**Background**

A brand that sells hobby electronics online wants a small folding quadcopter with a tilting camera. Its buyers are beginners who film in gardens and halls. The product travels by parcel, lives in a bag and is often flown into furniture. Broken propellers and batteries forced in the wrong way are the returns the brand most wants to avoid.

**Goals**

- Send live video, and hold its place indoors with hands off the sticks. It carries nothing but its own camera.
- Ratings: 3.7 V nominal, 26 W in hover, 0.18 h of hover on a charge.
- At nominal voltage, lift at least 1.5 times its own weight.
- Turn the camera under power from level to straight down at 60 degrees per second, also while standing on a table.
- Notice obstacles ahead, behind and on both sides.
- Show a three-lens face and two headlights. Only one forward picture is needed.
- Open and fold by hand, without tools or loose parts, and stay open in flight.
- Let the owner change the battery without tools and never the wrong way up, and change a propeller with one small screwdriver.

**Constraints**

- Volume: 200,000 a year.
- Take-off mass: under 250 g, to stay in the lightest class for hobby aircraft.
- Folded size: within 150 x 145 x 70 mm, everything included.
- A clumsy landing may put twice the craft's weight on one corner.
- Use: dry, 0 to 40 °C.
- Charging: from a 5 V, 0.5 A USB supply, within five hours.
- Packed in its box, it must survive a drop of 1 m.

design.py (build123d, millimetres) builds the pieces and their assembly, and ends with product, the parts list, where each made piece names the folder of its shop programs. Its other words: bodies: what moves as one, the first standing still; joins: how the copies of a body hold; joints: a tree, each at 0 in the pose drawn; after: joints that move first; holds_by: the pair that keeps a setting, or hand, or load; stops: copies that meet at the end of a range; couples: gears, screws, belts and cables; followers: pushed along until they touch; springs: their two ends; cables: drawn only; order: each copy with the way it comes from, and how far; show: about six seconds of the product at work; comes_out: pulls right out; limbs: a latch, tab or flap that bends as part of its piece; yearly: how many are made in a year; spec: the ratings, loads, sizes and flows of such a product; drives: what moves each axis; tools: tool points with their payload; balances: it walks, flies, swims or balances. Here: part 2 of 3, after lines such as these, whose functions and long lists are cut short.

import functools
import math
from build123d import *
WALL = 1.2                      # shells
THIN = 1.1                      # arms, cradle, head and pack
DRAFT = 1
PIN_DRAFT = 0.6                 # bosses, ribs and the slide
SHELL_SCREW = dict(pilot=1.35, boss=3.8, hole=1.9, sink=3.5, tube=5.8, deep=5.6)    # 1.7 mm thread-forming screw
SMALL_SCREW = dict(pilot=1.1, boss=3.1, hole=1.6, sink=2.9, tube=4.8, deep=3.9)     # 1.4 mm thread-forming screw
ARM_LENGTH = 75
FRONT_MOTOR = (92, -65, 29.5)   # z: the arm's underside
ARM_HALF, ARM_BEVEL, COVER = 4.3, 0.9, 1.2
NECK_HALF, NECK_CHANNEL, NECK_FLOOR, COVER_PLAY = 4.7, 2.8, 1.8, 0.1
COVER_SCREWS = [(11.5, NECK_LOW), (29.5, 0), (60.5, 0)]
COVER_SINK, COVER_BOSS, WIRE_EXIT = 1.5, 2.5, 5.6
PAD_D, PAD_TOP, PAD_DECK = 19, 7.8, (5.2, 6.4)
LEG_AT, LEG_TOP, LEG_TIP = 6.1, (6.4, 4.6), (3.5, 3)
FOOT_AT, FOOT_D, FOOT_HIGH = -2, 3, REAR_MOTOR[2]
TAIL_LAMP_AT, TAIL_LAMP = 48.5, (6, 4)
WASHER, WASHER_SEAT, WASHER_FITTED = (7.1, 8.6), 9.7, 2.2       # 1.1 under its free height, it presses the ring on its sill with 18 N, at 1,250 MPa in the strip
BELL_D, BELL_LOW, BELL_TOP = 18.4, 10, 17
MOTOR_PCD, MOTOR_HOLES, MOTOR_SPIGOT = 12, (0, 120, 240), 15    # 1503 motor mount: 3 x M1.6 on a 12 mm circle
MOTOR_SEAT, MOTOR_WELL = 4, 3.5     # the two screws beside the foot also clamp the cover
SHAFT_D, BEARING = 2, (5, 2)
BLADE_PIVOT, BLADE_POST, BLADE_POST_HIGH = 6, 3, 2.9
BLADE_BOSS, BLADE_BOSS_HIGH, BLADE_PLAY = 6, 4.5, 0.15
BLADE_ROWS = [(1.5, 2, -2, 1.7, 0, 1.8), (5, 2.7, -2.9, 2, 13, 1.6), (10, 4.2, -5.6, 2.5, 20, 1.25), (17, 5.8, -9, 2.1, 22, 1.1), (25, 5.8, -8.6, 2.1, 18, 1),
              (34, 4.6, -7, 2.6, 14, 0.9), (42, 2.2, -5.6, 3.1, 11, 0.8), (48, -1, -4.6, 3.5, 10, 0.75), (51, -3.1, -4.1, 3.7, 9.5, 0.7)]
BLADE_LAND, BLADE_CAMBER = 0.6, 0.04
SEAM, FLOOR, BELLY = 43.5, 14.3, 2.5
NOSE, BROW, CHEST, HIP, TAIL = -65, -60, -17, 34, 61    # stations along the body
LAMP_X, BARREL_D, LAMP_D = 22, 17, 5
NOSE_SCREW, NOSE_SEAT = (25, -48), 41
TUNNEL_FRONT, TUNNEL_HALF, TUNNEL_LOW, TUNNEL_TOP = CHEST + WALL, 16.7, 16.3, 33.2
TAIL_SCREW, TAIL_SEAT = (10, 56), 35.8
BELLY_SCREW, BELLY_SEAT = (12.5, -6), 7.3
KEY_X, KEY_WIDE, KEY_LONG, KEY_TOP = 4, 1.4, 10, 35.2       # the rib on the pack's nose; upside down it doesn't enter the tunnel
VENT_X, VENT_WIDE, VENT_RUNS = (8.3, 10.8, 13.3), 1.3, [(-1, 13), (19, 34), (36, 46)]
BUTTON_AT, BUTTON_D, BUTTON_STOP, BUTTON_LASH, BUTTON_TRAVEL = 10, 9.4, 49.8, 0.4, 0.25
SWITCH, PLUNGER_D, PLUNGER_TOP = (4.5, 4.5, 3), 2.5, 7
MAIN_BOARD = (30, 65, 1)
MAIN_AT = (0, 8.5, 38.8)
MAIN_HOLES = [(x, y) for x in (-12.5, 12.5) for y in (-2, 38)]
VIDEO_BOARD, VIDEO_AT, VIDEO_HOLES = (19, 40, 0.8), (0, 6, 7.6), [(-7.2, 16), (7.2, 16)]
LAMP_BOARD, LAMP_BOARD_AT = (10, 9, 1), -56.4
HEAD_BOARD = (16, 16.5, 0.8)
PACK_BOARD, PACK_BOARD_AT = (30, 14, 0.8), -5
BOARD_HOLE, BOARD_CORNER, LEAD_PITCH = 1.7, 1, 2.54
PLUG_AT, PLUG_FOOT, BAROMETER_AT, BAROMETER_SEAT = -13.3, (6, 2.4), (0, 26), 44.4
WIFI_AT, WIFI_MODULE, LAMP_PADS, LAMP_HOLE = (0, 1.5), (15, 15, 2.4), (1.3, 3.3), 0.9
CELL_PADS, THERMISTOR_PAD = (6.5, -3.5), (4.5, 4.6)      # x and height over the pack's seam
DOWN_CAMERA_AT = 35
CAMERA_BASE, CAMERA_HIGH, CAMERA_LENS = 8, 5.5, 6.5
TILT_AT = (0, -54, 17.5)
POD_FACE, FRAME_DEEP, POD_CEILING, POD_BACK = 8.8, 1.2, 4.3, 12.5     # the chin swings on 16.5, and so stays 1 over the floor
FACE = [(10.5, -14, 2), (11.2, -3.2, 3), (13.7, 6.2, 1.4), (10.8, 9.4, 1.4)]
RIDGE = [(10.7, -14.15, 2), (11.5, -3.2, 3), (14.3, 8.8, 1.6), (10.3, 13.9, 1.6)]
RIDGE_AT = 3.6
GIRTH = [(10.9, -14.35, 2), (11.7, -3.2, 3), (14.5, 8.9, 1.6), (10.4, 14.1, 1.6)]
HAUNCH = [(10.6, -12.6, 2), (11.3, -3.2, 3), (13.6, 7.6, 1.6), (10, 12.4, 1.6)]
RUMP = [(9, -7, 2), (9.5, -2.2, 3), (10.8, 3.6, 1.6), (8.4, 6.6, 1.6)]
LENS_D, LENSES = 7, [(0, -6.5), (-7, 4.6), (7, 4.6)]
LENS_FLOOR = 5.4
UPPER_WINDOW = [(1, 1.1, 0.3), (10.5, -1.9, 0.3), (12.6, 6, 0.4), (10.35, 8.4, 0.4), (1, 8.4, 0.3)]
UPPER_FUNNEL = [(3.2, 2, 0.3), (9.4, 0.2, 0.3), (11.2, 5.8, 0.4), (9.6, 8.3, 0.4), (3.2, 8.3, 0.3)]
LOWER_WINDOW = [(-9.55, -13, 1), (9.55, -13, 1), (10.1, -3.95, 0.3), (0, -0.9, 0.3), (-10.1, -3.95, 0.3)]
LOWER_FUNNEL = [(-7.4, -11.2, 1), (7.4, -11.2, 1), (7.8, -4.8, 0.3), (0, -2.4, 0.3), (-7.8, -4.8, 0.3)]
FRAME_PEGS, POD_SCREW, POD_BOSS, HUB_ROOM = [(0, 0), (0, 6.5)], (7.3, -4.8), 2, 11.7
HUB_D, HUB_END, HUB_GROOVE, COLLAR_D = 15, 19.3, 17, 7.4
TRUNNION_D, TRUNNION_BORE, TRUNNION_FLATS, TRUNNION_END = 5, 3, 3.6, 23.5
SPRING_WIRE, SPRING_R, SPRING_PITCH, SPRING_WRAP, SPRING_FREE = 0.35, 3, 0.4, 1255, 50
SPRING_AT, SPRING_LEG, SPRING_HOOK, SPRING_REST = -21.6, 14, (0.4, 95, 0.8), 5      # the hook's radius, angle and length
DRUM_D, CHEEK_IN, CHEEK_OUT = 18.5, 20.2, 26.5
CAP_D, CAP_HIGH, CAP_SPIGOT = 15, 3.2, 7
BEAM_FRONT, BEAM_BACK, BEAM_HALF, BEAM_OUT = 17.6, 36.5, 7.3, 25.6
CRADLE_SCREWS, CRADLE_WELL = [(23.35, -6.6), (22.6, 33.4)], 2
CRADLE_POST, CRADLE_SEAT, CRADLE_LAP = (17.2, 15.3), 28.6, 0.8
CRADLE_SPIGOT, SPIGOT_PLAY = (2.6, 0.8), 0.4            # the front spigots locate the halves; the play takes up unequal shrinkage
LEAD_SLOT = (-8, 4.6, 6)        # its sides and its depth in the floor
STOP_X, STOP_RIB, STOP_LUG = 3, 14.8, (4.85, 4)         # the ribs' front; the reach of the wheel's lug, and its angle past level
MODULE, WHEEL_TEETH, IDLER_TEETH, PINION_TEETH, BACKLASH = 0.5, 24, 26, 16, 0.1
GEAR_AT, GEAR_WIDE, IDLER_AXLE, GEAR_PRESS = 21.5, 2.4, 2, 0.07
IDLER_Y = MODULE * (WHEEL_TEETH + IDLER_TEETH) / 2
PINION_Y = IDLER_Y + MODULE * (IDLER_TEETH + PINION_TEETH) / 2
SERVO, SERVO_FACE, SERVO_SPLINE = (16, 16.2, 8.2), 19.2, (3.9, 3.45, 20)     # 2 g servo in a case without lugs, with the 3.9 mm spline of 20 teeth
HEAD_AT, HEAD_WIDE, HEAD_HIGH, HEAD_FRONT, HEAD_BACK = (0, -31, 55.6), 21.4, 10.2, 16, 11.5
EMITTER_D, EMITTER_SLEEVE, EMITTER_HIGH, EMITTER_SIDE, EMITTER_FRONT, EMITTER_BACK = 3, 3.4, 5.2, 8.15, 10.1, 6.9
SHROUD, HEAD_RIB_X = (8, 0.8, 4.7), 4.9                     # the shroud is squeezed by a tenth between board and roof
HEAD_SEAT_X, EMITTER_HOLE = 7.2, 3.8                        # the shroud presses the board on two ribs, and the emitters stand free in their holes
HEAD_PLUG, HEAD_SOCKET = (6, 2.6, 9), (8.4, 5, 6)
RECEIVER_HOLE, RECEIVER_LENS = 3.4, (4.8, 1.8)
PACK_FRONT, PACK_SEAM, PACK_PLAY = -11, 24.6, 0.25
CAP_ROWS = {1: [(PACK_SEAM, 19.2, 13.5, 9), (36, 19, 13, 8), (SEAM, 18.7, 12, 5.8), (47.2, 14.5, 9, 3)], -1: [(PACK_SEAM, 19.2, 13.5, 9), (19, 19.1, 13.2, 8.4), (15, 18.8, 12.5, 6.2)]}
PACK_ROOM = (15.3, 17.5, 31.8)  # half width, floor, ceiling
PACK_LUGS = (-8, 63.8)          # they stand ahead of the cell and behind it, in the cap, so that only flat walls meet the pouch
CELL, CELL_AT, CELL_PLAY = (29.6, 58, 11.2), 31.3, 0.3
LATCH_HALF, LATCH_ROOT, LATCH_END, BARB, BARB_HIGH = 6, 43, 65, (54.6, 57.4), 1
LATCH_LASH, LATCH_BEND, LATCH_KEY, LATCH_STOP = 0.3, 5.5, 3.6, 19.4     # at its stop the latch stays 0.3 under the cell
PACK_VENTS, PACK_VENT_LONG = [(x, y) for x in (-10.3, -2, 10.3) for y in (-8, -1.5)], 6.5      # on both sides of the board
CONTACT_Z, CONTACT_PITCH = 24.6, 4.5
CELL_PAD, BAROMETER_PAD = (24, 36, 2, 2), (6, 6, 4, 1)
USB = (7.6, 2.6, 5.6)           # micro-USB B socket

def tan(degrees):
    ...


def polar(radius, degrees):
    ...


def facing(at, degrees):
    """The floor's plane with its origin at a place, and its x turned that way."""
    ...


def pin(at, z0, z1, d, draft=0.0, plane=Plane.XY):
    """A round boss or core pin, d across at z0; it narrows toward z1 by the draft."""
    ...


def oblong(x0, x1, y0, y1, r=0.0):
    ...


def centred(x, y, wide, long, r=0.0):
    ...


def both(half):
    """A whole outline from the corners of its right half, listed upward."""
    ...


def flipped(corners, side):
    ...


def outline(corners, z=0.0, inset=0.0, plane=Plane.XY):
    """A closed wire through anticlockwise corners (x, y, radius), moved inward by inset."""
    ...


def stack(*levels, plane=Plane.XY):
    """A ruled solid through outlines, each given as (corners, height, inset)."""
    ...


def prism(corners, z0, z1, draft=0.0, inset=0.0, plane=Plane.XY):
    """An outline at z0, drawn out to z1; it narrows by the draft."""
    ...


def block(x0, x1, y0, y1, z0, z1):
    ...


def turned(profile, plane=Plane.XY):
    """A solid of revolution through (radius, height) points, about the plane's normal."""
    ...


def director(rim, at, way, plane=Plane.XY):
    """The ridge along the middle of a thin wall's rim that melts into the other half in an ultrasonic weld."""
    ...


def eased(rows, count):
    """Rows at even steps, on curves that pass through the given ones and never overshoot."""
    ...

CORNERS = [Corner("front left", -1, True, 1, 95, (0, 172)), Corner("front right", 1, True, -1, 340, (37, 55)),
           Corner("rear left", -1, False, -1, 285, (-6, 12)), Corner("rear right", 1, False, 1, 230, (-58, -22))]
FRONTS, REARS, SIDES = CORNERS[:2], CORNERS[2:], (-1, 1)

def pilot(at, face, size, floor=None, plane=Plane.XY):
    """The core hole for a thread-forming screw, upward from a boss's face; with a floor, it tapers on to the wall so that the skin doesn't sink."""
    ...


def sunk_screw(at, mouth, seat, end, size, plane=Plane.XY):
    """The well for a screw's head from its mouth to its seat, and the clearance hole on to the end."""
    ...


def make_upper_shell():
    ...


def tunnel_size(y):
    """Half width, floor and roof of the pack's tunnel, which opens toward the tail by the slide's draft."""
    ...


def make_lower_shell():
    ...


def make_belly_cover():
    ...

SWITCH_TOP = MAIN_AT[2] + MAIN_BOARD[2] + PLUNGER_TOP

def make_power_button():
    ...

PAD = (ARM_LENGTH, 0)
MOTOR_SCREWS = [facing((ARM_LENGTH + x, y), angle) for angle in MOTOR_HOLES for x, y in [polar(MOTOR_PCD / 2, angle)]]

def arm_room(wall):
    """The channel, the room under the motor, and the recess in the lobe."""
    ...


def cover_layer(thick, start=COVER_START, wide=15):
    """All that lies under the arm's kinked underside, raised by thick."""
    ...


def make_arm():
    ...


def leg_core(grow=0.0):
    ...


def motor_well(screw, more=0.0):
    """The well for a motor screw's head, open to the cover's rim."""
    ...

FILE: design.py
def arm_cover(front):
    """It lies flush between the arm's walls."""
    beam, pad, lobe = arm_room(THIN + COVER_PLAY)
    r, leg = MOTOR_WELL / 2 + 1, lambda size, r: centred(ARM_LENGTH + LEG_AT, 0, *size, r)
    standing = [prism(oblong(-r, 6, -r, r, r - 0.05), PAD_DECK[0] + 0.1, 0.5, -PIN_DRAFT, plane=screw) for screw in MOTOR_SCREWS[1:]]
    if front:       # a rim and ribs that reach the deck tie the leg to the motor's screws
        ribs = [centred(ARM_LENGTH + 3.1, 0, 1.3, PAD_D), *(centred(ARM_LENGTH + 3, side * 2.6, 12, 1.2) for side in SIDES)]
        rims = [prism(centred(ARM_LENGTH + 4, side * 6.6, 12, 8), 0.4, PAD_TOP) - pin(PAD, 0, PAD_TOP + 1, PAD_D - 4 * THIN - 0.5, -PIN_DRAFT) for side in SIDES]
        standing += [*(prism(rib, PAD_DECK[0] + 0.1, 0.5, -PIN_DRAFT) for rib in ribs), *rims]
    with BuildPart() as cover:
        add([beam, pad, lobe])
        add(cover_layer(COVER), mode=Mode.INTERSECT)
        add(cover_layer(0, 0), mode=Mode.SUBTRACT)
        add([pin((along, 0), low + COVER_BOSS, low + 0.5, SMALL_SCREW["tube"], -DRAFT) for along, low in COVER_SCREWS])
        add(standing[0].fuse(*standing[1:]) & pin(PAD, 0, PAD_DECK[0], PAD_D - 2 * (THIN + COVER_PLAY) - 0.1, DRAFT))
        if front:
            add(stack((leg(LEG_TOP, 1.2), 0, 0), (leg(LEG_TIP, 1), 0.4 - FRONT_MOTOR[2], 0), (leg(LEG_TIP, 1), -FRONT_MOTOR[2], 0.4)))
            fillet([edge for edge in cover.edges() if abs(edge.center().Z) < 0.01 and (edge.center() - (ARM_LENGTH + LEG_AT, 0, 0)).length < 4], 0.8)
            add(leg_core(), mode=Mode.SUBTRACT)      # cored
        else:
            add(prism(centred(TAIL_LAMP_AT, 0, TAIL_LAMP[0] + 0.15, TAIL_LAMP[1] + 0.15, 1), -1, 2), mode=Mode.SUBTRACT)
        add([part for along, low in COVER_SCREWS for part in sunk_screw((along, 0), low - 1, low + COVER_SINK, low + 4, SMALL_SCREW)], mode=Mode.SUBTRACT)
        add([part for screw in MOTOR_SCREWS[1:] for part in (motor_well(screw), pin((0, 0), 0, PAD_TOP, 1.8, 0, screw))], mode=Mode.SUBTRACT)
        add([pin((ARM_LENGTH + FOOT_AT, 0), -1, 2, 2), pin((ARM_LENGTH - 6.8, 0), -1, 2, 1.8)], mode=Mode.SUBTRACT)
    return cover.part


def make_front_arm_cover():
    return arm_cover(True)


def make_rear_arm_cover():
    return arm_cover(False)


# ================================================================ Blades
def blade_lines():
    """For each station: the leading, middle and trailing points of the camber line, and the thickness."""
    for along, lead, trail, high, pitch, thick in eased(BLADE_ROWS, 17):
        at = lambda y, rise=0: Vector(along, y, high + y * tan(pitch) + rise)
        yield at(lead), at((lead + trail) / 2, BLADE_CAMBER * (lead - trail)), at(trail), thick


def blade(spin):
    sections, land = [], Vector(0, 0, BLADE_LAND / 2)
    for lead, middle, trail, thick in blade_lines():
        bulge = Vector(0, 0, thick / 2)
        sections.append(Wire([Edge.make_spline([lead + land, middle + bulge, trail + land], parameters=[0, 1, 2]), Edge.make_line(trail + land, trail - land),
                              Edge.make_spline([trail - land, middle - bulge, lead - land], parameters=[0, 1, 2]), Edge.make_line(lead - land, lead + land)]))
    with BuildPart() as wing:
        add(Solid.make_loft(sections))
        with BuildSketch(Plane.XZ):
            Polygon((0, 0), (BLADE_BOSS / 2, 0), (BLADE_BOSS / 2 + 0.03, 1.7), (BLADE_BOSS / 2 - 0.02, BLADE_BOSS_HIGH - 0.25), (BLADE_BOSS / 2 - 0.25, BLADE_BOSS_HIGH), (0, BLADE_BOSS_HIGH), align=None)
        revolve(axis=Axis.Z)
        with Locations((0, 0, BLADE_BOSS_HIGH)):
            CounterBoreHole((BLADE_POST + BLADE_PLAY) / 2, 2.12, BLADE_BOSS_HIGH - BLADE_POST_HIGH + BLADE_PLAY)
        if spin < 0:
            mirror(about=Plane.XZ, mode=Mode.REPLACE)
    return wing.part


def make_blade_a():     # turns anticlockwise, seen from above
    return blade(1)


def make_blade_b():
    return blade(-1)


# ================================================================ Camera unit
def pod_body(way, wall=0.0, past=0.0):
    """The front (way = 1) or back of the pod, from its seam; with wall, the room in it."""
    if way > 0:
        levels = [(GIRTH, -past, wall), (RIDGE, RIDGE_AT - wall / 2, wall), (RIDGE, POD_CEILING + WALL - wall, wall + 0.6 + wall / 2) if wall else (FACE, POD_FACE - FRAME_DEEP, 0)]
    else:
        levels = [(GIRTH, past, wall), (HAUNCH, wall / 4 - 6, wall), (RUMP, wall - POD_BACK, wall * 0.6)]
    return stack(*((both(half), at, inset) for half, at, inset in levels), plane=Plane.XZ)


def pod_hubs(wall=0.0):
    """The two stepped hubs with their trunnions; with wall, the room in them and the bore for the camera's lead."""
    r, axis = HUB_D / 2 - wall, Plane((0, 0, 0), x_dir=(0, 0, 1), z_dir=(1, 0, 0))
    if wall:
        end, bore = HUB_END - wall, TRUNNION_BORE / 2 + (WALL - wall) * 0.8
        room = turned([(0, -TRUNNION_END - 1), (bore, -TRUNNION_END - 1), (bore, -end - 0.1), (r, 0.1 - end), (r, end - 0.1), (0, end + 0.1)], axis)
        return room - block(WALL - wall - HUB_ROOM, HUB_ROOM + wall - WALL, -HUB_D, wall - WALL + 0.3 - POD_CEILING, -HUB_D, HUB_D)
    half = [(r, HUB_GROOVE - 0.4), (r - 0.35, HUB_GROOVE), (r, HUB_GROOVE + 0.4), (r, HUB_END - 0.4), (r - 0.3, HUB_END - 0.1), (COLLAR_D / 2, HUB_END), (COLLAR_D / 2, CHEEK_IN - 0.16), (TRUNNION_D / 2, CHEEK_IN - 0.12)]
    end = GEAR_AT + GEAR_WIDE
    return turned([(0, -TRUNNION_END), (TRUNNION_D / 2 - 0.2, 0.05 - TRUNNION_END), (TRUNNION_D / 2, 0.3 - TRUNNION_END), *((a, -b) for a, b in reversed(half)), *half, (TRUNNION_D / 2, end - 0.3), (TRUNNION_D / 2 - 0.3, end), (0, end + 0.05)], axis)


def pod_half(way):
    """What both halves share: shell and half hubs. The gear's seat, with its two flats, is all of a piece with the front."""
    flat, end = TRUNNION_FLATS / 2, GEAR_AT + GEAR_WIDE
    seat = [(GEAR_AT, -flat), (end - 0.3, -flat), (end + 0.1, 0.4 - flat), (end + 0.1, flat - 0.4), (end - 0.3, flat), (GEAR_AT, flat)]
    with BuildPart() as half:
        add([pod_body(way), pod_hubs() & block(-30, GEAR_AT - (0 if way > 0 else 0.1), *sorted((0, -way * 20)), -20, 20)])
        add([pod_body(way, WALL, 1), pod_hubs(WALL)], mode=Mode.SUBTRACT)
        if way > 0:
            add(pod_hubs() & prism(seat, -5, 5))
    return half.part


def make_pod_front():
    face, screws = POD_FACE - FRAME_DEEP, [(side * POD_SCREW[0], POD_SCREW[1]) for side in SIDES]
    funnels = [(LOWER_WINDOW, LOWER_FUNNEL), *((flipped(UPPER_WINDOW, side), flipped(UPPER_FUNNEL, side)) for side in SIDES)]
    with BuildPart() as front:
        add(pod_half(1))
        add([stack((window, face, 0), (funnel, LENS_FLOOR, 0), plane=Plane.XZ) for window, funnel in funnels], mode=Mode.SUBTRACT)
        # Screw bosses and the ribs that hold the camera
        add([*(pin(at, -POD_BOSS, POD_CEILING + 0.3, SMALL_SCREW["boss"], -PIN_DRAFT, Plane.XZ) for at in screws),
             *(prism(centred(0, LENSES[0][1] + way * (CAMERA_BASE / 2 + 0.63), 4, 1.05), POD_CEILING - 6, POD_CEILING + 0.3, -0.5, plane=Plane.XZ) for way in SIDES)])
        add([*(pilot(at, -POD_BOSS, SMALL_SCREW, POD_CEILING - 0.3, Plane.XZ) for at in screws), *(pin(at, face - 1.3, face + 1, 1.3, 0, Plane.XZ) for at in FRAME_PEGS),
             *(pin(at, POD_CEILING - 0.01, face + 1, LENS_D + 0.1, 0, Plane.XZ) for at in LENSES)], mode=Mode.SUBTRACT)
    return front.part


def spring_notch(more=0.0):
    """Takes the spring's hook, at the end of the hollow trunnion."""
    return block(-TRUNNION_END - 1, 0.9 + more - TRUNNION_END, -1, SPRING_WIRE + 0.15 + more, -TRUNNION_D, -1)


def make_pod_back():
    screws = [(side * POD_SCREW[0], POD_SCREW[1]) for side in SIDES]
    with BuildPart() as back:
        add(pod_half(-1))
        add([pin(at, 1 - POD_BOSS, -POD_BACK, SMALL_SCREW["tube"], -PIN_DRAFT, Plane.XZ) & pod_body(-1, WALL / 2, 1) for at in screws])
        add([part for at in screws for part in (*sunk_screw(at, -POD_BACK - 1, -POD_BOSS - WALL, 1, SMALL_SCREW, Plane.XZ), pin(at, -POD_BOSS, 1, SMALL_SCREW["boss"] + 0.1, 0, Plane.XZ))], mode=Mode.SUBTRACT)
        add(spring_notch(), mode=Mode.SUBTRACT)
    return back.part


def make_face_frame():
    back = POD_FACE - FRAME_DEEP
    with BuildPart() as frame:
        with BuildSketch(Plane.XZ.offset(back)):
            add(Face(outline(both(FACE))))
            add([Face(outline(window)) for window in (LOWER_WINDOW, UPPER_WINDOW, flipped(UPPER_WINDOW, -1))], mode=Mode.SUBTRACT)
        extrude(amount=FRAME_DEEP)
        with BuildSketch(Plane.XZ.offset(back)):
            with Locations(*FRAME_PEGS):
                Circle(0.6)
        extrude(amount=-1)
    return frame.part


def make_lens_window():
    """Flat on both faces, so that it leaves the camera's focus alone."""
    r, edge = LENS_D / 2 - 0.03, LENS_FLOOR - POD_CEILING
    with BuildPart() as window:
        with BuildSketch(Plane.XZ):
            Polygon((0, edge), (0, edge - WALL), (r - 0.7, edge - WALL), (r - 0.6, -1), (r + 0.35, -1), (r + 0.35, 0), (r, 0), (r, edge), align=None)
        revolve(axis=Axis.Z)
    return window.part


def make_dummy_lens():
    """A dark dome with no camera behind it."""
    with BuildPart() as window:
        with BuildSketch(Plane.XZ):
            with BuildLine():
                r, edge = LENS_D / 2 - 0.03, LENS_FLOOR - POD_CEILING
                Polyline((0.3, edge + 0.7), (0, edge + 0.7), (0, edge + 0.7 - WALL), (0.3, edge + 0.7 - WALL))
                RadiusArc((0.3, edge + 0.7 - WALL), (r - 1, 0.2), 9 - WALL)
                Polyline((r - 1, 0.2), (r - 0.9, -1), (r + 0.35, -1), (r + 0.35, 0), (r, 0), (r, edge))
                RadiusArc((r, edge), (0.3, edge + 0.7), -9)
            make_face()
        revolve(axis=Axis.Z)
    return window.part


def cradle_body(up, wall=0.0, past=0.0):
    """The upper (up = 1) or lower half of the U that carries the pod; with wall, the room in it."""
    r = DRUM_D / 2
    plan = [(CHEEK_IN, BEAM_FRONT, 1.5), (CHEEK_IN, -r - 2, 0), (CHEEK_OUT + 0.05, -r - 2, 0), (CHEEK_OUT + 0.05, IDLER_Y + 2, 8), (BEAM_OUT, PINION_Y - 1, 8), (BEAM_OUT, BEAM_BACK, 2)]
    side_view = [(-r, -r, r), (BEAM_BACK + 3, -BEAM_HALF, 0), (BEAM_BACK + 3, BEAM_HALF, 0), (-r, r, r)]
    slope = math.degrees(math.asin((r - BEAM_HALF) / BEAM_BACK))
    corner = r * tan(45 + slope / 2)
    side_view[0], side_view[3] = (-r, -corner, r), (-r, corner, r)
    edge = 0 if wall else 0.7
    drums = stack((side_view, -CHEEK_OUT - 0.1, wall + edge + 0.1), (side_view, edge - CHEEK_OUT, wall), (side_view, CHEEK_OUT - edge, wall), (side_view, CHEEK_OUT + 0.1, wall + edge + 0.1), plane=Plane.YZ)
    return prism(both(plan), -up * past, up * (r + 1), PIN_DRAFT, wall) & drums

def cradle_bearings():
    """The split bores for trunnions, idler and caps."""
    return [pin((0, 0), -CHEEK_IN - 1.6, CHEEK_IN + 1.6, TRUNNION_D + 0.2, 0, Plane.YZ), pin((IDLER_Y, 0), CHEEK_IN - 0.05, CHEEK_OUT - 1.05, IDLER_AXLE + 0.15, 0, Plane.YZ),
            *(pin((0, 0), side * (CHEEK_OUT - 1.6), side * (CHEEK_OUT + 1), CAP_SPIGOT + 0.15, 0, Plane.YZ) for side in SIDES)]


def cradle_half(up):
    """What both halves share: shell, bearings for pod and idler, seats of the caps, and the servo's pocket inside."""
    clip = cradle_body(up, THIN / 2)
    with BuildPart() as half:
        add(cradle_body(up))
        add(cradle_body(up, THIN, 1), mode=Mode.SUBTRACT)
        ribs = [oblong(x - 0.5, x + 0.5, BEAM_FRONT + 0.6, BEAM_BACK - 0.6) for x in (SERVO_FACE - SERVO[0] + 3, SERVO_FACE - 3)]
        ribs += [oblong(SERVO_FACE - SERVO[0] - 1.1, SERVO_FACE - SERVO[0] - 0.15, BEAM_FRONT + 0.6, BEAM_FRONT + 4), oblong(SERVO_FACE + 0.15, SERVO_FACE + 1.1, BEAM_FRONT + 0.6, PINION_Y + 4),
                 *(oblong(GEAR_AT + GEAR_WIDE + 0.2, CHEEK_OUT - 0.7, *span) for span in ((4.6, 5.5), (IDLER_Y - 2, IDLER_Y + 2)))]       # these two keep wheel and idler in line
        (x0, y0), (x1, y1), r = *CRADLE_SCREWS, SMALL_SCREW["tube" if up > 0 else "boss"] / 2 - 0.05
        bosses = [oblong(CHEEK_IN - 1, CHEEK_OUT + 1, -DRUM_D, y0 + r), oblong(x1 - r, CHEEK_OUT + 1, y1 - r, BEAM_BACK + 1, r)]
        standing = [prism(rib, 0, up * 10, -PIN_DRAFT) for rib in (*ribs, *(flipped(boss, side) for boss in bosses for side in SIDES))]
        add([part & clip for part in standing])
        add([prism(centred(SERVO_FACE - SERVO[0] / 2, PINION_Y + (SERVO[1] - SERVO[2]) / 2, SERVO[0] + 0.16, SERVO[1] + 0.16), 0, up * (SERVO[2] / 2 + 0.05), PIN_DRAFT),
             prism(centred(SERVO_FACE - SERVO[0] / 2, PINION_Y + (SERVO[1] - SERVO[2]) / 2, SERVO[0] + 0.7, SERVO[1] + 0.36), 0, up * 0.6, 25),      # lead-in
             pin((PINION_Y, 0), SERVO_FACE, GEAR_AT, SERVO_SPLINE[0] + 1, 0, Plane.YZ), *cradle_bearings()], mode=Mode.SUBTRACT)
    return half.part


def cradle_post(side):
    """A screw's well in the inner corner of the U, filled in to both walls."""
    (x, y), r = CRADLE_POST, SHELL_SCREW["tube"] / 2
    corner = flipped([(x - r, BEAM_FRONT + 0.6, 0), (x - r, y - r, r), (CHEEK_IN + 0.6, y - r, 0), (CHEEK_IN + 0.6, BEAM_FRONT + 0.6, 0)], side)
    return [pin((side * x, y), CRADLE_SEAT - TILT_AT[2] + CRADLE_LAP, BEAM_HALF - 1, 2 * r - 0.2, -PIN_DRAFT), prism(corner, 0, BEAM_HALF, PIN_DRAFT, -0.2)]


def make_upper_cradle():
    top, posts = CRADLE_SEAT - TILT_AT[2], [(side * CRADLE_POST[0], CRADLE_POST[1]) for side in SIDES]
    with BuildPart() as cradle:
        add(cradle_half(1))
        add([post for side in SIDES for post in cradle_post(side)])     # hangs it under the chin
        add(prism(oblong(SPRING_AT - 1.8, -CHEEK_IN - 0.6, SPRING_REST - 0.5, SPRING_REST + 0.5), SPRING_R + SPRING_WIRE / 2, 10, -PIN_DRAFT) & cradle_body(1, THIN / 2))     # winds the spring as the cradle shuts
        (front, rear), socket = CRADLE_SCREWS, CRADLE_SPIGOT[0] + 0.06
        with BuildSketch():     # a round socket on the gears' side and a slot opposite locate the halves; the rear sockets are clear
            with Locations(front):
                Circle(socket / 2)
            with Locations((-front[0], front[1])):
                SlotOverall(socket + SPIGOT_PLAY, socket)
            with Locations(*[(side * rear[0], rear[1]) for side in SIDES]):
                Circle((socket + SPIGOT_PLAY) / 2)
        extrude(amount=CRADLE_SPIGOT[1] + 0.1, mode=Mode.SUBTRACT)
        add([*(part for at in posts for part in (*sunk_screw(at, -1, top - WALL, top + 1, SHELL_SCREW), pin(at, top, top + 2, SHELL_SCREW["boss"] + 0.1))),
             *(part for side in SIDES for x, y in CRADLE_SCREWS for part in sunk_screw((side * x, y), 12, CRADLE_WELL, -1, SMALL_SCREW)), *cradle_bearings()], mode=Mode.SUBTRACT)
    return cradle.part


def cradle_slot(more=0.0):
    """Lets the leads of camera and servo out."""
    return prism(oblong(*LEAD_SLOT[:2], BEAM_BACK - LEAD_SLOT[2], BEAM_BACK + 1), 1, -BEAM_HALF - 1, DRAFT, -more)


def make_lower_cradle():
    with BuildPart() as cradle:
        add(cradle_half(-1))
        add([prism(oblong(side * STOP_X - 0.7, side * STOP_X + 0.7, STOP_RIB, BEAM_FRONT + 0.6), 0, -BEAM_HALF, PIN_DRAFT) for side in SIDES])     # stops for the pod's underside
        (d, high), screws = CRADLE_SPIGOT, [(side * x, y) for side in SIDES for x, y in CRADLE_SCREWS]
        add([turned([(0, 0), (d / 2, 0), (d / 2, high - 0.3), (d / 2 - 0.2, high), (0, high)], facing(at, 0)) for at in screws])
        add([*(pin(at, 1, -4.8, SMALL_SCREW["pilot"]) for at in screws), cradle_slot()], mode=Mode.SUBTRACT)
    return cradle.part


def make_drum_cap():
    r = CAP_D / 2
    with BuildPart() as cap:
        with BuildSketch(Plane.XZ):
            with BuildLine():
                Polyline((0.5, CAP_HIGH), (0, CAP_HIGH), (0, CAP_HIGH - THIN), (CAP_SPIGOT / 2 - 1, CAP_HIGH - THIN - 0.1), (CAP_SPIGOT / 2 - 0.95, -1), (CAP_SPIGOT / 2 - 0.25, -1), (CAP_SPIGOT / 2, -0.7),
                         (CAP_SPIGOT / 2, 1.7), (r - 1.7, 1.1), (r - 1.1, 0), (r, 0), (r - 0.05, 0.9))
                ThreePointArc((r - 0.05, 0.9), (r - 0.9, 2), (r - 2.6, CAP_HIGH - 0.45))
                RadiusArc((r - 2.6, CAP_HIGH - 0.45), (0.5, CAP_HIGH), -27)
            make_face()
        revolve(axis=Axis.Z)
    return cap.part


def gear_outline(teeth, first=0.0, count=None, hub=None):
    """Involute teeth, 20 degrees, the first at that angle; with a count, a sector on a plain hub."""
    pitch = MODULE * teeth / 2
    base, tip, root = pitch * math.cos(math.radians(20)), pitch + MODULE, pitch - 1.25 * MODULE
    involute = lambda r: math.degrees(math.sqrt(max(r * r / base / base - 1, 0)) - math.acos(min(base / r, 1)))
    half = lambda r: math.degrees((math.pi * MODULE / 2 - BACKLASH / 2) / 2 / pitch) + involute(pitch) - involute(r)
    edges, ends, flank = [], [], (max(base, root), pitch, tip)
    for k in range(count or teeth):
        angle = first + 360 * k / teeth
        rising, falling = ([polar(r, angle + way * half(r)) for r in flank[::-way]] for way in (-1, 1))
        ends.append((polar(root, angle - half(root)), polar(root, angle + half(root))))
        edges += [Edge.make_line(ends[-1][0], rising[0]), Edge.make_three_point_arc(*rising), Edge.make_line(rising[2], falling[0]), Edge.make_three_point_arc(*falling), Edge.make_line(falling[2], ends[-1][1])]
    edges += [Edge.make_line(a[1], b[0]) for a, b in zip(ends, ends[1:] + ends[:1] * (not count))]
    if count:
        last = first + 360 * (count - 1) / teeth
        back = [polar(hub, last + 25), polar(hub, (first + last) / 2 + 180), polar(hub, first - 25)]
        edges += [Edge.make_line(ends[-1][1], back[0]), Edge.make_three_point_arc(*back), Edge.make_line(back[2], ends[0][0])]
    return Face(Wire(edges))


def make_tilt_wheel():
    with BuildPart() as wheel:
        with BuildSketch():
            add(gear_outline(WHEEL_TEETH, -105, 9, 3.7))
            with BuildSketch():     # the lug meets the upper cradle just over level
                Circle(STOP_LUG[0])
                Polygon((0, 0), *(polar(2 * STOP_LUG[0], angle) for angle in (180 + STOP_LUG[1], 252)), align=None, mode=Mode.INTERSECT)
            with BuildSketch(mode=Mode.SUBTRACT):
                Circle((TRUNNION_D - GEAR_PRESS) / 2)
                Rectangle(TRUNNION_FLATS - GEAR_PRESS, TRUNNION_D + 1, mode=Mode.INTERSECT)
        extrude(amount=GEAR_WIDE)
    return wheel.part


def make_tilt_idler():
    with BuildPart() as idler:
        with BuildSketch():
            add(gear_outline(IDLER_TEETH, 180 / IDLER_TEETH))
        extrude(amount=GEAR_WIDE)
        add(pin((0, 0), CHEEK_IN + 0.1 - GEAR_AT, CHEEK_OUT - 1.2 - GEAR_AT, IDLER_AXLE))
    return idler.part


def spline_outline(less=0.0):
    """The servo's serrated shaft."""
    tip, root, teeth = SERVO_SPLINE
    return [polar((d - less) / 2, 360 * (k + turn) / teeth) for k in range(teeth) for d, turn in ((tip, -0.1), (tip, 0.1), (root, 0.4), (root, 0.6))]


def make_tilt_pinion():
    with BuildPart() as pinion:
        with BuildSketch():
            add(gear_outline(PINION_TEETH))
            Polygon(*spline_outline(GEAR_PRESS), align=None, mode=Mode.SUBTRACT)
        extrude(amount=GEAR_WIDE)
        add(pin((0, 0), -0.1, 0.5, SERVO_SPLINE[0] + 0.5, 45), mode=Mode.SUBTRACT)
    return pinion.part


def spring_path():
    """The wire from its leg round the coil to its hook, about the tilt axis."""
    coil = Edge.make_helix(SPRING_PITCH, SPRING_PITCH * SPRING_WRAP / 360, SPRING_R, lefthand=True).moved(Location(Plane((SPRING_AT, 0, 0), x_dir=(0, 0, 1), z_dir=(-1, 0, 0))))
    radius, angle, long = SPRING_HOOK
    end, heading = coil @ 1, coil % 1
    inward = Vector(0, -end.Y, -end.Z).normalized()
    hook = Edge.make_tangent_arc(end, heading, end + heading * polar(radius, angle)[1] + inward * (radius - polar(radius, angle)[0]))
    return [Edge.make_line(coil @ 0 - (coil % 0) * SPRING_LEG, coil @ 0), coil, hook, Edge.make_line(hook @ 1, hook @ 1 + (hook % 1) * long)]


def make_tilt_spring():
    path = Wire(spring_path())
    with BuildPart() as spring:
        with BuildSketch(Plane(path @ 0, z_dir=path % 0)):
            Circle(SPRING_WIRE / 2)
        sweep(path=path)
    return spring.part


# ================================================================ Obstacle head
HEAD_OUTLINE = centred(0, 0, HEAD_WIDE, HEAD_HIGH, HEAD_HIGH / 2)


def head_seat(side, way, long):
    """A rib that rises by its draft to meet the board's end from below; the side emitters' hole gives it a lead-in."""
    reach = HEAD_BOARD[1] / 2 - way * HEAD_BOARD_AT[1]
    rib = oblong(side * HEAD_SEAT_X - 0.5, side * HEAD_SEAT_X + 0.5, THIN - HEAD_HIGH / 2, HEAD_BOARD_AT[2] - reach * tan(PIN_DRAFT))
    return prism(rib, 0, way * long, -PIN_DRAFT, plane=Plane.XZ)


def head_half(way, long, face):
    """A cup from the seam forward (way = 1) or back, with its share of the board's ribs and of the holes for side emitters, receiver and plug."""
    with BuildPart() as half:
        add(stack((HEAD_OUTLINE, 0, 0), (HEAD_OUTLINE, way * (long - 0.3), long * tan(PIN_DRAFT)), (HEAD_OUTLINE, way * long, long * tan(PIN_DRAFT) + 0.25), plane=Plane.XZ))
        add(prism(HEAD_OUTLINE, -way, way * (long - face), PIN_DRAFT, THIN, Plane.XZ), mode=Mode.SUBTRACT)
        add([head_seat(side, way, long - face + 0.3) for side in SIDES])
        if way < 0:
            add(director(HEAD_OUTLINE, 0, 1, Plane.XZ))
        add([pin((0, 0), -HEAD_WIDE, HEAD_WIDE, EMITTER_HOLE, 0, Plane.YZ), pin((0, 0), 0, HEAD_HIGH, RECEIVER_HOLE), pin((0, 0), 0, way * (long + 1), EMITTER_HOLE, 0, Plane.XZ),
             prism(centred(0, 0, HEAD_PLUG[0] + 0.1, HEAD_PLUG[1] + 0.1), -HEAD_HIGH, 0)], mode=Mode.SUBTRACT)
    return half.part


def head_lips(inset=0.0):
    """Four lips that locate the back on the front."""
    return [prism(centred(x, z * (HEAD_HIGH / 2 - THIN - 0.53), 1.4, 0.95), 1.2, -0.5, plane=Plane.XZ) for x in (-HEAD_RIB_X, HEAD_RIB_X) for z in SIDES]


def make_head_front():
    with BuildPart() as front:
        add(head_half(1, HEAD_FRONT, 1.6))
        add(prism(HEAD_OUTLINE, HEAD_FRONT - 0.5, HEAD_FRONT + 1, -10, 1.3, Plane.XZ), mode=Mode.SUBTRACT)
        add(turned([(EMITTER_HOLE / 2, -0.6), (2.6, -0.6), (2.5, -0.1), (2.2, -0.1)], Plane.XZ.offset(HEAD_FRONT)))
    return front.part


def make_head_back():
    with BuildPart() as back:
        add(head_half(-1, HEAD_BACK, THIN))
        add([prism(centred(x, z * (HEAD_HIGH / 2 - THIN - 0.3), 1.4, 1.3), 0, 0.5 - HEAD_BACK, -PIN_DRAFT, plane=Plane.XZ) for x in (-HEAD_RIB_X, HEAD_RIB_X) for z in SIDES])
        add(head_lips())
    return back.part


def tube(d, wall, high):
    with BuildPart() as piece:
        with BuildSketch():
            Circle(d / 2)
            Circle(d / 2 - wall, mode=Mode.SUBTRACT)
        extrude(amount=high)
    return piece.part


def make_receiver_shroud():
    """Black rubber from board to roof: the receiver sees only its lens, and none of the emitters."""
    return tube(*SHROUD)


def make_receiver_lens():
    """Its hollow cone turns echoes from all round down onto the receiver."""
    (r, high), stem = (RECEIVER_LENS[0] / 2, RECEIVER_LENS[1]), RECEIVER_HOLE / 2 - 0.06
    with BuildPart() as lens:
        with BuildSketch(Plane.XZ):
            Polygon((0, -THIN), (stem - 0.2, -THIN), (stem, 0.2 - THIN), (stem, 0), (r, 0), (r - 0.05, high), (high - 0.2, high), (0.15, 0.35), (0, 0.35), align=None)
        revolve(axis=Axis.Z)
    return lens.part


# ================================================================ Battery pack
CELL_FRONT, CELL_BACK = CELL_AT - CELL[1] / 2, CELL_AT + CELL[1] / 2


def pack_cap(up, wall=0.0):
    """The end of the pack, which forms the tail; with wall, the room in it."""
    levels = []
    for z, half, end, long in CAP_ROWS[up]:
        front = TAIL - 0.1 + abs(z - PACK_SEAM) * tan(PIN_DRAFT)
        levels.append((both([(half, front, 0), (half, front + long * 0.55, long * 0.25), (end, TAIL + long, long * 0.35)]), z, wall))
    if wall:
        levels[0] = (levels[0][0], PACK_SEAM - up, wall - 0.02)
        levels[-1] = (levels[-2][0], SEAM + 0.9 - wall / 2, wall + 0.4) if up > 0 else (levels[-2][0], PACK_ROOM[1] + (wall - THIN) / 2, wall + 0.9)
    return stack(*levels)


def pack_room(up, wall=THIN):
    half, low, top = PACK_ROOM
    plan = both([(half, PACK_FRONT + THIN, 0.6), (half + 0.7, TAIL + 2, 0)])
    return [prism(plan, PACK_SEAM - up * 0.5, (top if up > 0 else low) + up * (THIN - wall), PIN_DRAFT, wall - THIN), pack_cap(up, wall)]


def pack_ports(more=0.0):
    """The openings for the contacts and the USB socket."""
    usb = PACK_BOARD_AT + PACK_BOARD[2] + USB[1] / 2
    return [prism(centred(0, CONTACT_Z, 12.1, 6.1), -PACK_FRONT - 2, 1 - PACK_FRONT, inset=-more, plane=Plane.XZ),
            prism(centred(usb, PACK_SEAM, USB[1] + 0.8, USB[0] + 0.6, 1.2), PACK_ROOM[0] - 1, 20, inset=-more, plane=Plane.YZ)]


def pack_half(up):
    """Half the case: it tapers like its tunnel, and its cap stops on the tail."""
    def level(y):
        half, low, top = tunnel_size(y)
        half, far = half - PACK_PLAY, top - PACK_PLAY if up > 0 else low + 0.05
        corners = both([(half, PACK_SEAM), (half - 0.15, far - up * 0.9), (half - 0.9, far)])
        return corners[::up], -y, 0
    far = PACK_ROOM[2 if up > 0 else 1]
    with BuildPart() as half:
        add([stack(level(PACK_FRONT), level(TAIL + 0.6), plane=Plane.XZ), pack_cap(up)])
        add([*pack_room(up), prism(oblong(-20, 20, PACK_FRONT - 1, PACK_FRONT), PACK_SEAM - up, PACK_SEAM + up * 12, -PIN_DRAFT)], mode=Mode.SUBTRACT)
        add([prism(centred(side * 10.5, PACK_BOARD_AT + PACK_BOARD[2] / 2 + end * 1, 2.4, 0.95), far - up * 1.3, far + up * 0.3) for side in SIDES for end in SIDES])
        # The bulkhead between board and cell, notched for the cell's leads
        notches = [(THERMISTOR_PAD[0], 1.4, THERMISTOR_PAD[1] + 0.7)] if up > 0 else [(side * CELL_PADS[0], 2.6, CELL_PADS[1] - 1.3) for side in SIDES]
        add(prism(centred(0, CELL_FRONT - CELL_PLAY - 0.55, 2 * PACK_ROOM[0] + 1, 0.95), PACK_SEAM + up * 0.1, far + up * 0.3, -PIN_DRAFT)
            - [prism(centred(x, CELL_FRONT - CELL_PLAY, wide, 4), PACK_SEAM, PACK_SEAM + reach, DRAFT) for x, wide, reach in notches])
        if up < 0:
            (_, wide, end, long), body = CAP_ROWS[up][0], lambda y: (tunnel_size(y)[0] - PACK_PLAY, y, 0)
            add(director(both([body(PACK_FRONT), body(TAIL - 0.1), (wide, TAIL - 0.1, 0), (wide, TAIL - 0.1 + long * 0.55, long * 0.25), (end, TAIL + long, long * 0.35)]), PACK_SEAM, 1))
        add(pack_ports(), mode=Mode.SUBTRACT)
        with BuildSketch(Plane.XY.offset(far - up * 0.5)):      # vents for the charger; its lamp shows through them
            with Locations(*PACK_VENTS):
                SlotOverall(PACK_VENT_LONG, VENT_WIDE)
        extrude(amount=up * 3, mode=Mode.SUBTRACT)
    return half.part


def make_upper_pack_case():
    with BuildPart() as case:
        add(pack_half(1))
        add(prism(oblong(KEY_X - KEY_WIDE / 2, KEY_X + KEY_WIDE / 2, PACK_FRONT + 0.2, PACK_FRONT + KEY_LONG, 0.4), TUNNEL_TOP - 0.6, KEY_TOP, DRAFT))
        # The wall behind the cell; its tab is the latch's stop
        wall = lambda half: centred(0, CELL_BACK + CELL_PLAY + 0.6, 2 * half, 1.1)
        add([prism(wall(PACK_ROOM[0] + 1.1), PACK_SEAM + 0.1, PACK_ROOM[2] + 0.3, -PIN_DRAFT), prism(wall(LATCH_HALF), PACK_SEAM + 0.1, LATCH_STOP, PIN_DRAFT)])
    return case.part


def make_lower_pack_case():
    sole = lambda y: tunnel_size(y)[1] + 0.05
    with BuildPart() as case:
        add(pack_half(-1))
        for side, y in ((side, y) for side in SIDES for y in PACK_LUGS):     # lugs that locate the halves for welding
            wall = PACK_ROOM[0] + 0.7 * (y - PACK_FRONT) / (TAIL - PACK_FRONT) if y < TAIL else CAP_ROWS[-1][0][1] - THIN + 0.03
            add([prism(centred(side * (wall - 0.45), y, 1.5, 1.2), PACK_SEAM, PACK_ROOM[1] - 0.3, -PIN_DRAFT), prism(centred(side * (wall - 0.6), y, 1.05, 1.2), PACK_SEAM, PACK_SEAM + 1.2, 2)])
        with BuildSketch(Plane.XY.offset(PACK_ROOM[1] + 0.5)):      # the latch is cut free on three sides
            with Locations((0, LATCH_ROOT)):
                Rectangle(2 * LATCH_HALF + 2.2, LATCH_END - LATCH_ROOT + 1.1, align=(Align.CENTER, Align.MIN))
                Rectangle(2 * LATCH_HALF, LATCH_END - LATCH_ROOT, align=(Align.CENTER, Align.MIN), mode=Mode.SUBTRACT)
        extrude(amount=-4, mode=Mode.SUBTRACT)
        with BuildSketch(Plane.YZ):     # barb
            Polygon((BARB[0], sole(BARB[0]) + 0.1), (BARB[1] - 0.6, sole(BARB[1]) - BARB_HIGH), (BARB[1], sole(BARB[1]) - BARB_HIGH), (BARB[1], sole(BARB[1]) + 0.1), align=None)
        extrude(amount=LATCH_HALF, both=True)
        key = oblong(-LATCH_HALF + 0.05, LATCH_HALF - 0.05, LATCH_END - 1.9, LATCH_END - 0.05, 0.5)     # it stands 3 under the cap, for a fingertip
        add(stack((key, sole(TAIL) + 0.1, 0), (key, sole(TAIL) - LATCH_KEY + 0.3, 0.08), (key, sole(TAIL) - LATCH_KEY, 0.35)))
    return case.part


def foam_pad(wide, long, thick, r):
    with BuildPart() as pad:
        with BuildSketch():
            RectangleRounded(wide, long, r)
        extrude(amount=thick)
    return pad.part


def make_cell_pad():
    return foam_pad(*CELL_PAD)


def make_barometer_pad():
    return foam_pad(*BAROMETER_PAD)


# ================================================================ Boards
def bare_board(size, holes=()):
    with BuildPart() as board:
        with BuildSketch():
            RectangleRounded(*size[:2], BOARD_CORNER)
            for x, y, d in holes:
                with Locations((x, y)):
                    Circle(d / 2, mode=Mode.SUBTRACT)
        extrude(amount=size[2])
    return board.part


def make_main_board():
    return bare_board(MAIN_BOARD, [(x, y - MAIN_AT[1], BOARD_HOLE) for x, y in MAIN_HOLES])


def make_video_board():
    return bare_board(VIDEO_BOARD, [(x, y - VIDEO_AT[1], BOARD_HOLE) for x, y in VIDEO_HOLES])


def make_lamp_board():
    return bare_board(LAMP_BOARD, [(side * LEAD_PITCH / 2, 0, LAMP_HOLE) for side in SIDES])


def make_head_board():
    return bare_board(HEAD_BOARD)


def make_pack_board():
    return bare_board(PACK_BOARD)


# ================================================================ Bought parts
def make_motor_base():
    with BuildPart() as base:
        add(turned([(BEARING[0] / 2, PAD_DECK[1]), (MOTOR_SPIGOT / 2, PAD_DECK[1]), (MOTOR_SPIGOT / 2, PAD_TOP + 0.02), (BELL_D / 2, PAD_TOP + 0.02), (BELL_D / 2, 9.2), (BELL_D / 2 - 0.3, 9.4), (3.1, 9.4), (3.1, 15),
                    (BEARING[0] / 2, 15), (BEARING[0] / 2, 13), (2, 13), (2, 9.7), (BEARING[0] / 2, 9.7)]))
        add([*(pin(polar(MOTOR_PCD / 2, angle), 6, 10, 1.6) for angle in MOTOR_HOLES), prism(centred(-5.4, 0, 3.4, 4.2, 1), 6, 9.6)], mode=Mode.SUBTRACT)
    return base.part


def make_motor_stator():
    with BuildPart() as stator:
        with BuildSketch(Plane.XY.offset(11.2)):
            Circle(7.5)
            Circle(6.9, mode=Mode.SUBTRACT)
            with PolarLocations(7.2, 9, start_angle=20):
                Rectangle(1.4, 1, mode=Mode.SUBTRACT)
            Circle(3.9)
            with PolarLocations(5.4, 9):
                Rectangle(3.4, 1.2)
            Circle(3.1, mode=Mode.SUBTRACT)
        extrude(amount=3)
    return stator.part


def make_motor_winding():   # nine coils on their star ring
    with BuildPart() as winding:
        with BuildSketch(Plane.YZ.offset(4.05)):
            with Locations((0, 12.7)):
                RectangleRounded(2.8, 4.8, 0.9)
                Rectangle(1.24, 3.04, mode=Mode.SUBTRACT)
        coil = extrude(amount=2.6, mode=Mode.PRIVATE)
        with PolarLocations(0, 9):
            add(coil)
        add(turned([(3.8, 14.4), (4.5, 14.4), (4.5, 14.9), (3.8, 14.9)]))
    return winding.part


def make_motor_bearing():   # MR52
    with BuildPart() as bearing:
        r, high = BEARING[0] / 2, BEARING[1]
        add(turned([(1.02, 0), (1.4, 0), (1.4, 0.15), (2.1, 0.15), (2.1, 0), (r, 0), (r, high), (2.1, high), (2.1, high - 0.15), (1.4, high - 0.15), (1.4, high), (1.02, high)]))
    return bearing.part


def make_motor_bell():
    r = BELL_D / 2
    with BuildPart() as bell:
        add(turned([(0, 6.6), (SHAFT_D / 2, 6.6), (SHAFT_D / 2, 7.2), (0.75, 7.2), (0.75, 7.65), (SHAFT_D / 2, 7.65), (SHAFT_D / 2, 15.05), (1.35, 15.05), (2.2, 15.8), (r - 0.6, 15.8), (r - 0.6, BELL_LOW), (r, BELL_LOW),
                    (r, BELL_TOP - 0.3), (r - 0.3, BELL_TOP), (0, BELL_TOP)]))
        with BuildSketch(Plane.XY.offset(15.5)):        # cooling windows
            Circle(r - 1.2)
            Circle(3, mode=Mode.SUBTRACT)
            Rectangle(BELL_D, 5.6, mode=Mode.SUBTRACT)
            Rectangle(1.4, BELL_D, mode=Mode.SUBTRACT)
        extrude(amount=2, mode=Mode.SUBTRACT)
        add([pin((side * BLADE_PIVOT, 0), BELL_TOP, BELL_TOP + BLADE_POST_HIGH, BLADE_POST) for side in SIDES])
        add([pin((side * BLADE_PIVOT, 0), 15.5, 21, 2) for side in SIDES], mode=Mode.SUBTRACT)
    return bell.part


def make_motor_magnets():   # twelve poles
    with BuildPart() as magnets:
        with BuildSketch(Plane.XY.offset(10.7)):
            Circle(BELL_D / 2 - 0.6)
            Circle(7.7, mode=Mode.SUBTRACT)
            with PolarLocations(7.8, 12):
                Rectangle(1.2, 0.6, mode=Mode.SUBTRACT)
        extrude(amount=4)
    return magnets.part


def make_motor_clip():
    with BuildPart() as clip:
        with BuildSketch(Plane.XY.offset(7.23)):
            Circle(2)
            Circle(0.75, mode=Mode.SUBTRACT)
            with Locations((1.5, 0)):
                Rectangle(3, 1.2, mode=Mode.SUBTRACT)
        extrude(amount=0.4)
    return clip.part


def pan_screw(d, long, head, high, tip, tip_d):
    with BuildPart() as screw:
        add(turned([(0, -long), (tip_d / 2, -long), (d / 2, tip - long), (d / 2, 0), (head / 2, 0), (head / 2, high * 0.55), (head * 0.33, high), (0, high)]))
        with BuildSketch(Plane.XY.offset(high)):
            Rectangle(head * 0.55, d * 0.22)
            Rectangle(d * 0.22, head * 0.55)
        extrude(amount=-high * 0.6, mode=Mode.SUBTRACT)
    return screw.part


def make_shell_screw():
    return pan_screw(1.7, 6, 3.2, 1.41, 1.36, 0.3)


def make_small_screw():
    return pan_screw(1.4, 4, 2.7, 1.16, 1.12, 0.3)


def make_camera_screw():
    return pan_screw(1.4, 6, 2.7, 1.16, 1.12, 0.3)


def make_motor_screw():
    return pan_screw(1.6, 5, 3.2, 1.3, 0.19, 1.2)


def make_blade_screw():
    return pan_screw(2, 3, 4, 1.6, 0.24, 1.5)


def make_wave_washer():
    bore, outside = WASHER
    return tube(outside, (outside - bore) / 2, WASHER_FITTED + 0.2)


def make_foot():
    with BuildPart() as foot:
        r = FOOT_D / 2
        add(turned([(0, -FOOT_HIGH), (r - 0.4, -FOOT_HIGH), (r, 0.4 - FOOT_HIGH), (r, 0), (1, 0), (1, COVER), (1.35, COVER), (0.7, COVER + 1.2), (0, COVER + 1.2)]))
    return foot.part


def make_tail_lamp():
    with BuildPart() as lamp:
        lens = centred(0, 0, *TAIL_LAMP, 1)
        add([stack((lens, COVER, 0), (lens, -0.2, 0), (lens, -0.9, 0.7)), prism(centred(0, 0, TAIL_LAMP[0] + 2, TAIL_LAMP[1] + 0.8), COVER, COVER + 0.8)])
    return lamp.part


def round_lamp(d, high, leads):
    """A leaded lamp; its flange stands on z = 0."""
    with BuildPart() as lamp:
        with BuildSketch(Plane.XZ):
            with BuildLine():
                Polyline((0, high), (0, 0), (d / 2 + 0.4, 0), (d / 2 + 0.4, 1), (d / 2, 1), (d / 2, high - d / 2))
                RadiusArc((d / 2, high - d / 2), (0, high), -d / 2)
            make_face()
        revolve(axis=Axis.Z)
        with BuildSketch():
            with Locations((-LEAD_PITCH / 2, 0), (LEAD_PITCH / 2, 0)):
                Rectangle(0.5, 0.5)
        extrude(amount=-leads)
    return lamp.part


def make_headlight():
    return round_lamp(LAMP_D, 8.6, 2)


def make_emitter():
    with BuildPart() as emitter:
        add(round_lamp(EMITTER_D, EMITTER_HIGH, 2.6))
        add(turned([(EMITTER_D / 2 - 0.1, 0.5), (EMITTER_SLEEVE / 2, 0.5), (EMITTER_SLEEVE / 2, EMITTER_HIGH), (EMITTER_D / 2 - 0.1, EMITTER_HIGH)]))
    return emitter.part


def make_camera():
    with BuildPart() as camera:
        with BuildSketch():
            RectangleRounded(CAMERA_BASE, CAMERA_BASE, 0.4)
        extrude(amount=2.5)
        add(turned([(0, 2.5), (CAMERA_LENS / 2, 2.5), (CAMERA_LENS / 2, CAMERA_HIGH), (1.8, CAMERA_HIGH), (1, CAMERA_HIGH - 0.5), (0, CAMERA_HIGH - 0.3)]))
    return camera.part


def make_servo():
    with BuildPart() as servo:
        add(prism(oblong(-SERVO[2] / 2, SERVO[1] - SERVO[2] / 2, -SERVO[2] / 2, SERVO[2] / 2, 0.6), -SERVO[0], 0))
        add(pin((0, 0), -3, 1, SERVO_SPLINE[0] + 0.06), mode=Mode.SUBTRACT)
    return servo.part


def make_servo_shaft():
    with BuildPart() as shaft:
        seat = GEAR_AT - SERVO_FACE
        add([pin((0, 0), -2.95, seat, SERVO_SPLINE[0] + 0.02), prism(spline_outline(), seat, seat + GEAR_WIDE)])
    return shaft.part


def make_head_plug():
    with BuildPart() as plug:
        add(prism(centred(0, 0, *HEAD_PLUG[:2]), -HEAD_PLUG[2], 0))
        chamfer(plug.edges().group_by(Axis.Z)[0], 0.3)
    return plug.part


def make_head_socket():
    with BuildPart() as socket:
        add([prism(centred(0, 0, *HEAD_SOCKET[:2]), -HEAD_SOCKET[2], -0.1), prism(centred(0, 0, HEAD_SOCKET[0] + 2, HEAD_SOCKET[1] + 2), -4, -3)])
        add(prism(centred(0, 0, HEAD_PLUG[0] - 0.03, HEAD_PLUG[1] - 0.03), -5.2, 0), mode=Mode.SUBTRACT)
    return socket.part


def make_cell():
    with BuildPart() as cell:
        Box(*CELL, align=(Align.CENTER, Align.CENTER, Align.MIN))
        fillet(cell.edges().filter_by(Axis.Y), 2)
    return cell.part


def make_battery_plug():
    with BuildPart() as plug:
        add(block(-6, 6, TUNNEL_FRONT + 0.4, PACK_FRONT - 0.3, CONTACT_Z - 3.5, MAIN_AT[2]))
        foot = centred(0, PLUG_AT, *PLUG_FOOT)      # it stands in the tunnel's floor, and takes the pack's push and pull off the board
        add(stack((foot, CONTACT_Z - 3.5, 0), (foot, FLOOR + 0.7, 0), (foot, FLOOR + 0.2, 0.4)))
        add([block(x - 0.3, x + 0.3, PACK_FRONT - 0.3, PACK_FRONT + 4, CONTACT_Z - 2, CONTACT_Z + 2) for x in (-CONTACT_PITCH / 2, CONTACT_PITCH / 2)])
    return plug.part


def make_battery_socket():
    with BuildPart() as socket:
        add(block(-6, 6, PACK_FRONT + 0.1, PACK_BOARD_AT, CONTACT_Z - 3, CONTACT_Z + 3))
        add([block(x - 0.32, x + 0.32, PACK_FRONT, PACK_FRONT + 4.5, CONTACT_Z - 2.3, CONTACT_Z + 2.3) for x in (-CONTACT_PITCH / 2, CONTACT_PITCH / 2)], mode=Mode.SUBTRACT)
    return socket.part


def make_power_switch():
    with BuildPart() as switch:
        Box(*SWITCH, align=(Align.CENTER, Align.CENTER, Align.MIN))
        add(pin((0, 0), 1 - BUTTON_TRAVEL, PLUNGER_TOP, PLUNGER_D + 0.06), mode=Mode.SUBTRACT)
    return switch.part


def make_power_switch_plunger():
    with BuildPart() as plunger:
        add(pin((0, 0), 1, PLUNGER_TOP, PLUNGER_D))
    return plunger.part


# ================================================================ Assembly
FLIP, FORWARD, BACKWARD, RIGHT, LEFT = Rot(180, 0, 0), Rot(90, 0, 0), Rot(-90, 0, 0), Location(Plane.YZ), Rot(0, 0, 180) * Location(Plane.YZ)
TILT, HEAD = Pos(TILT_AT), Pos(HEAD_AT)
MAIN_TOP = MAIN_AT[2] + MAIN_BOARD[2]
HEAD_BOARD_AT = (0, (EMITTER_BACK - EMITTER_FRONT) / 2, -0.25 - HEAD_BOARD[2])

if __name__ == "__main__":
    arm, front_cover, rear_cover, foot, tail_lamp = make_arm(), make_front_arm_cover(), make_rear_arm_cover(), make_foot(), make_tail_lamp()
    base, stator, winding, bearing = make_motor_base(), make_motor_stator(), make_motor_winding(), make_motor_bearing()
    bell, magnets, clip, blade_a, blade_b = make_motor_bell(), make_motor_magnets(), make_motor_clip(), make_blade_a(), make_blade_b()
    shell_screw, small_screw, camera_screw, motor_screw, blade_screw = make_shell_screw(), make_small_screw(), make_camera_screw(), make_motor_screw(), make_blade_screw()
    washer, dummy, cap, camera, headlight, lamp_board, emitter = make_wave_washer(), make_dummy_lens(), make_drum_cap(), make_camera(), make_headlight(), make_lamp_board(), make_emitter()
    assembly = Compound(children=[
        Location() * make_lower_shell(),  # Lower shell-1
        Location() * make_upper_shell(),  # Upper shell-1
        Location() * make_belly_cover(),  # Belly cover-1

        Pos(0, BUTTON_AT, SWITCH_TOP) * make_power_button(),  # Power button-1
        *[c.place * arm for c in CORNERS],  # Arm
        *[c.place * Pos(0, 0, WASHER_SEAT - 0.1) * washer for c in CORNERS],  # Wave washer
        *[c.place * front_cover for c in FRONTS],  # Front arm cover
        *[c.place * rear_cover for c in REARS],  # Rear arm cover
        *[c.seat * Pos(FOOT_AT, 0, 0) * foot for c in CORNERS],  # Foot
        *[c.place * Pos(TAIL_LAMP_AT, 0, 0) * tail_lamp for c in REARS],  # Tail lamp
        *[c.place * Pos(along, 0, low + COVER_SINK) * FLIP * small_screw for c in CORNERS for along, low in COVER_SCREWS],  # Small screw
        *[c.seat * base for c in CORNERS],  # Motor base
        *[c.seat * stator for c in CORNERS],  # Motor stator
        *[c.seat * winding for c in CORNERS],  # Motor winding
        *[c.seat * Pos(0, 0, z) * bearing for c in CORNERS for z in (7.7, 13)],  # Motor bearing
        *[c.bell * bell for c in CORNERS],  # Motor bell
        *[c.bell * magnets for c in CORNERS],  # Motor magnets
        *[c.bell * clip for c in CORNERS],  # Motor clip
        *[c.seat * Pos(*polar(MOTOR_PCD / 2, angle), MOTOR_SEAT) * FLIP * motor_screw for c in CORNERS for angle in MOTOR_HOLES],  # Motor screw
        *[pivot * Pos(0, 0, 0.05) * Rot(0, 0, swing) * blade_a for c in CORNERS if c.spin > 0 for pivot, swing in zip(c.pivots, c.swings)],  # Blade A
        *[pivot * Pos(0, 0, 0.05) * Rot(0, 0, swing) * blade_b for c in CORNERS if c.spin < 0 for pivot, swing in zip(c.pivots, c.swings)],  # Blade B
        *[pivot * Pos(0, 0, BLADE_POST_HIGH) * blade_screw for c in CORNERS for pivot in c.pivots],  # Blade screw
        *[Pos(*c.hinge, c.post_top - WALL) * FLIP * shell_screw for c in CORNERS],  # Shell screw
        *[Pos(side * x, y, z) * FLIP * shell_screw for (x, y), z in ((NOSE_SCREW, NOSE_SEAT), (TAIL_SCREW, TAIL_SEAT), (BELLY_SCREW, BELLY_SEAT)) for side in SIDES],  # Shell screw
        *[Pos(side * CRADLE_POST[0], TILT_AT[1] + CRADLE_POST[1], CRADLE_SEAT - WALL) * FLIP * shell_screw for side in SIDES],  # Shell screw
        TILT * make_lower_cradle(),  # Lower cradle-1
        TILT * make_upper_cradle(),  # Upper cradle-1
        *[TILT * way * Pos(0, 0, CHEEK_OUT + 0.05) * cap for way in (LEFT, RIGHT)],  # Drum cap
        *[TILT * Pos(side * x, y, CRADLE_WELL) * camera_screw for side in SIDES for x, y in CRADLE_SCREWS],  # Camera screw
        TILT * make_pod_front(),  # Pod front-1
        TILT * make_pod_back(),  # Pod back-1
        TILT * make_face_frame(),  # Face frame-1
        TILT * Pos(0, -POD_CEILING, LENSES[0][1]) * FORWARD * make_lens_window(),  # Lens window-1
        *[TILT * Pos(x, -POD_CEILING, z) * FORWARD * dummy for x, z in LENSES[1:]],  # Dummy lens
        *[TILT * Pos(side * POD_SCREW[0], POD_BOSS + WALL, POD_SCREW[1]) * BACKWARD * camera_screw for side in SIDES],  # Camera screw
        TILT * Pos(0, 1.05 + CAMERA_HIGH - POD_CEILING, LENSES[0][1]) * FORWARD * camera,  # Camera-1
        Pos(0, DOWN_CAMERA_AT, BELLY + WALL + CAMERA_HIGH) * FLIP * camera,  # Flow camera-1
        TILT * Pos(GEAR_AT, 0, 0) * RIGHT * make_tilt_wheel(),  # Tilt wheel-1
        TILT * make_tilt_spring(),  # Tilt spring-1
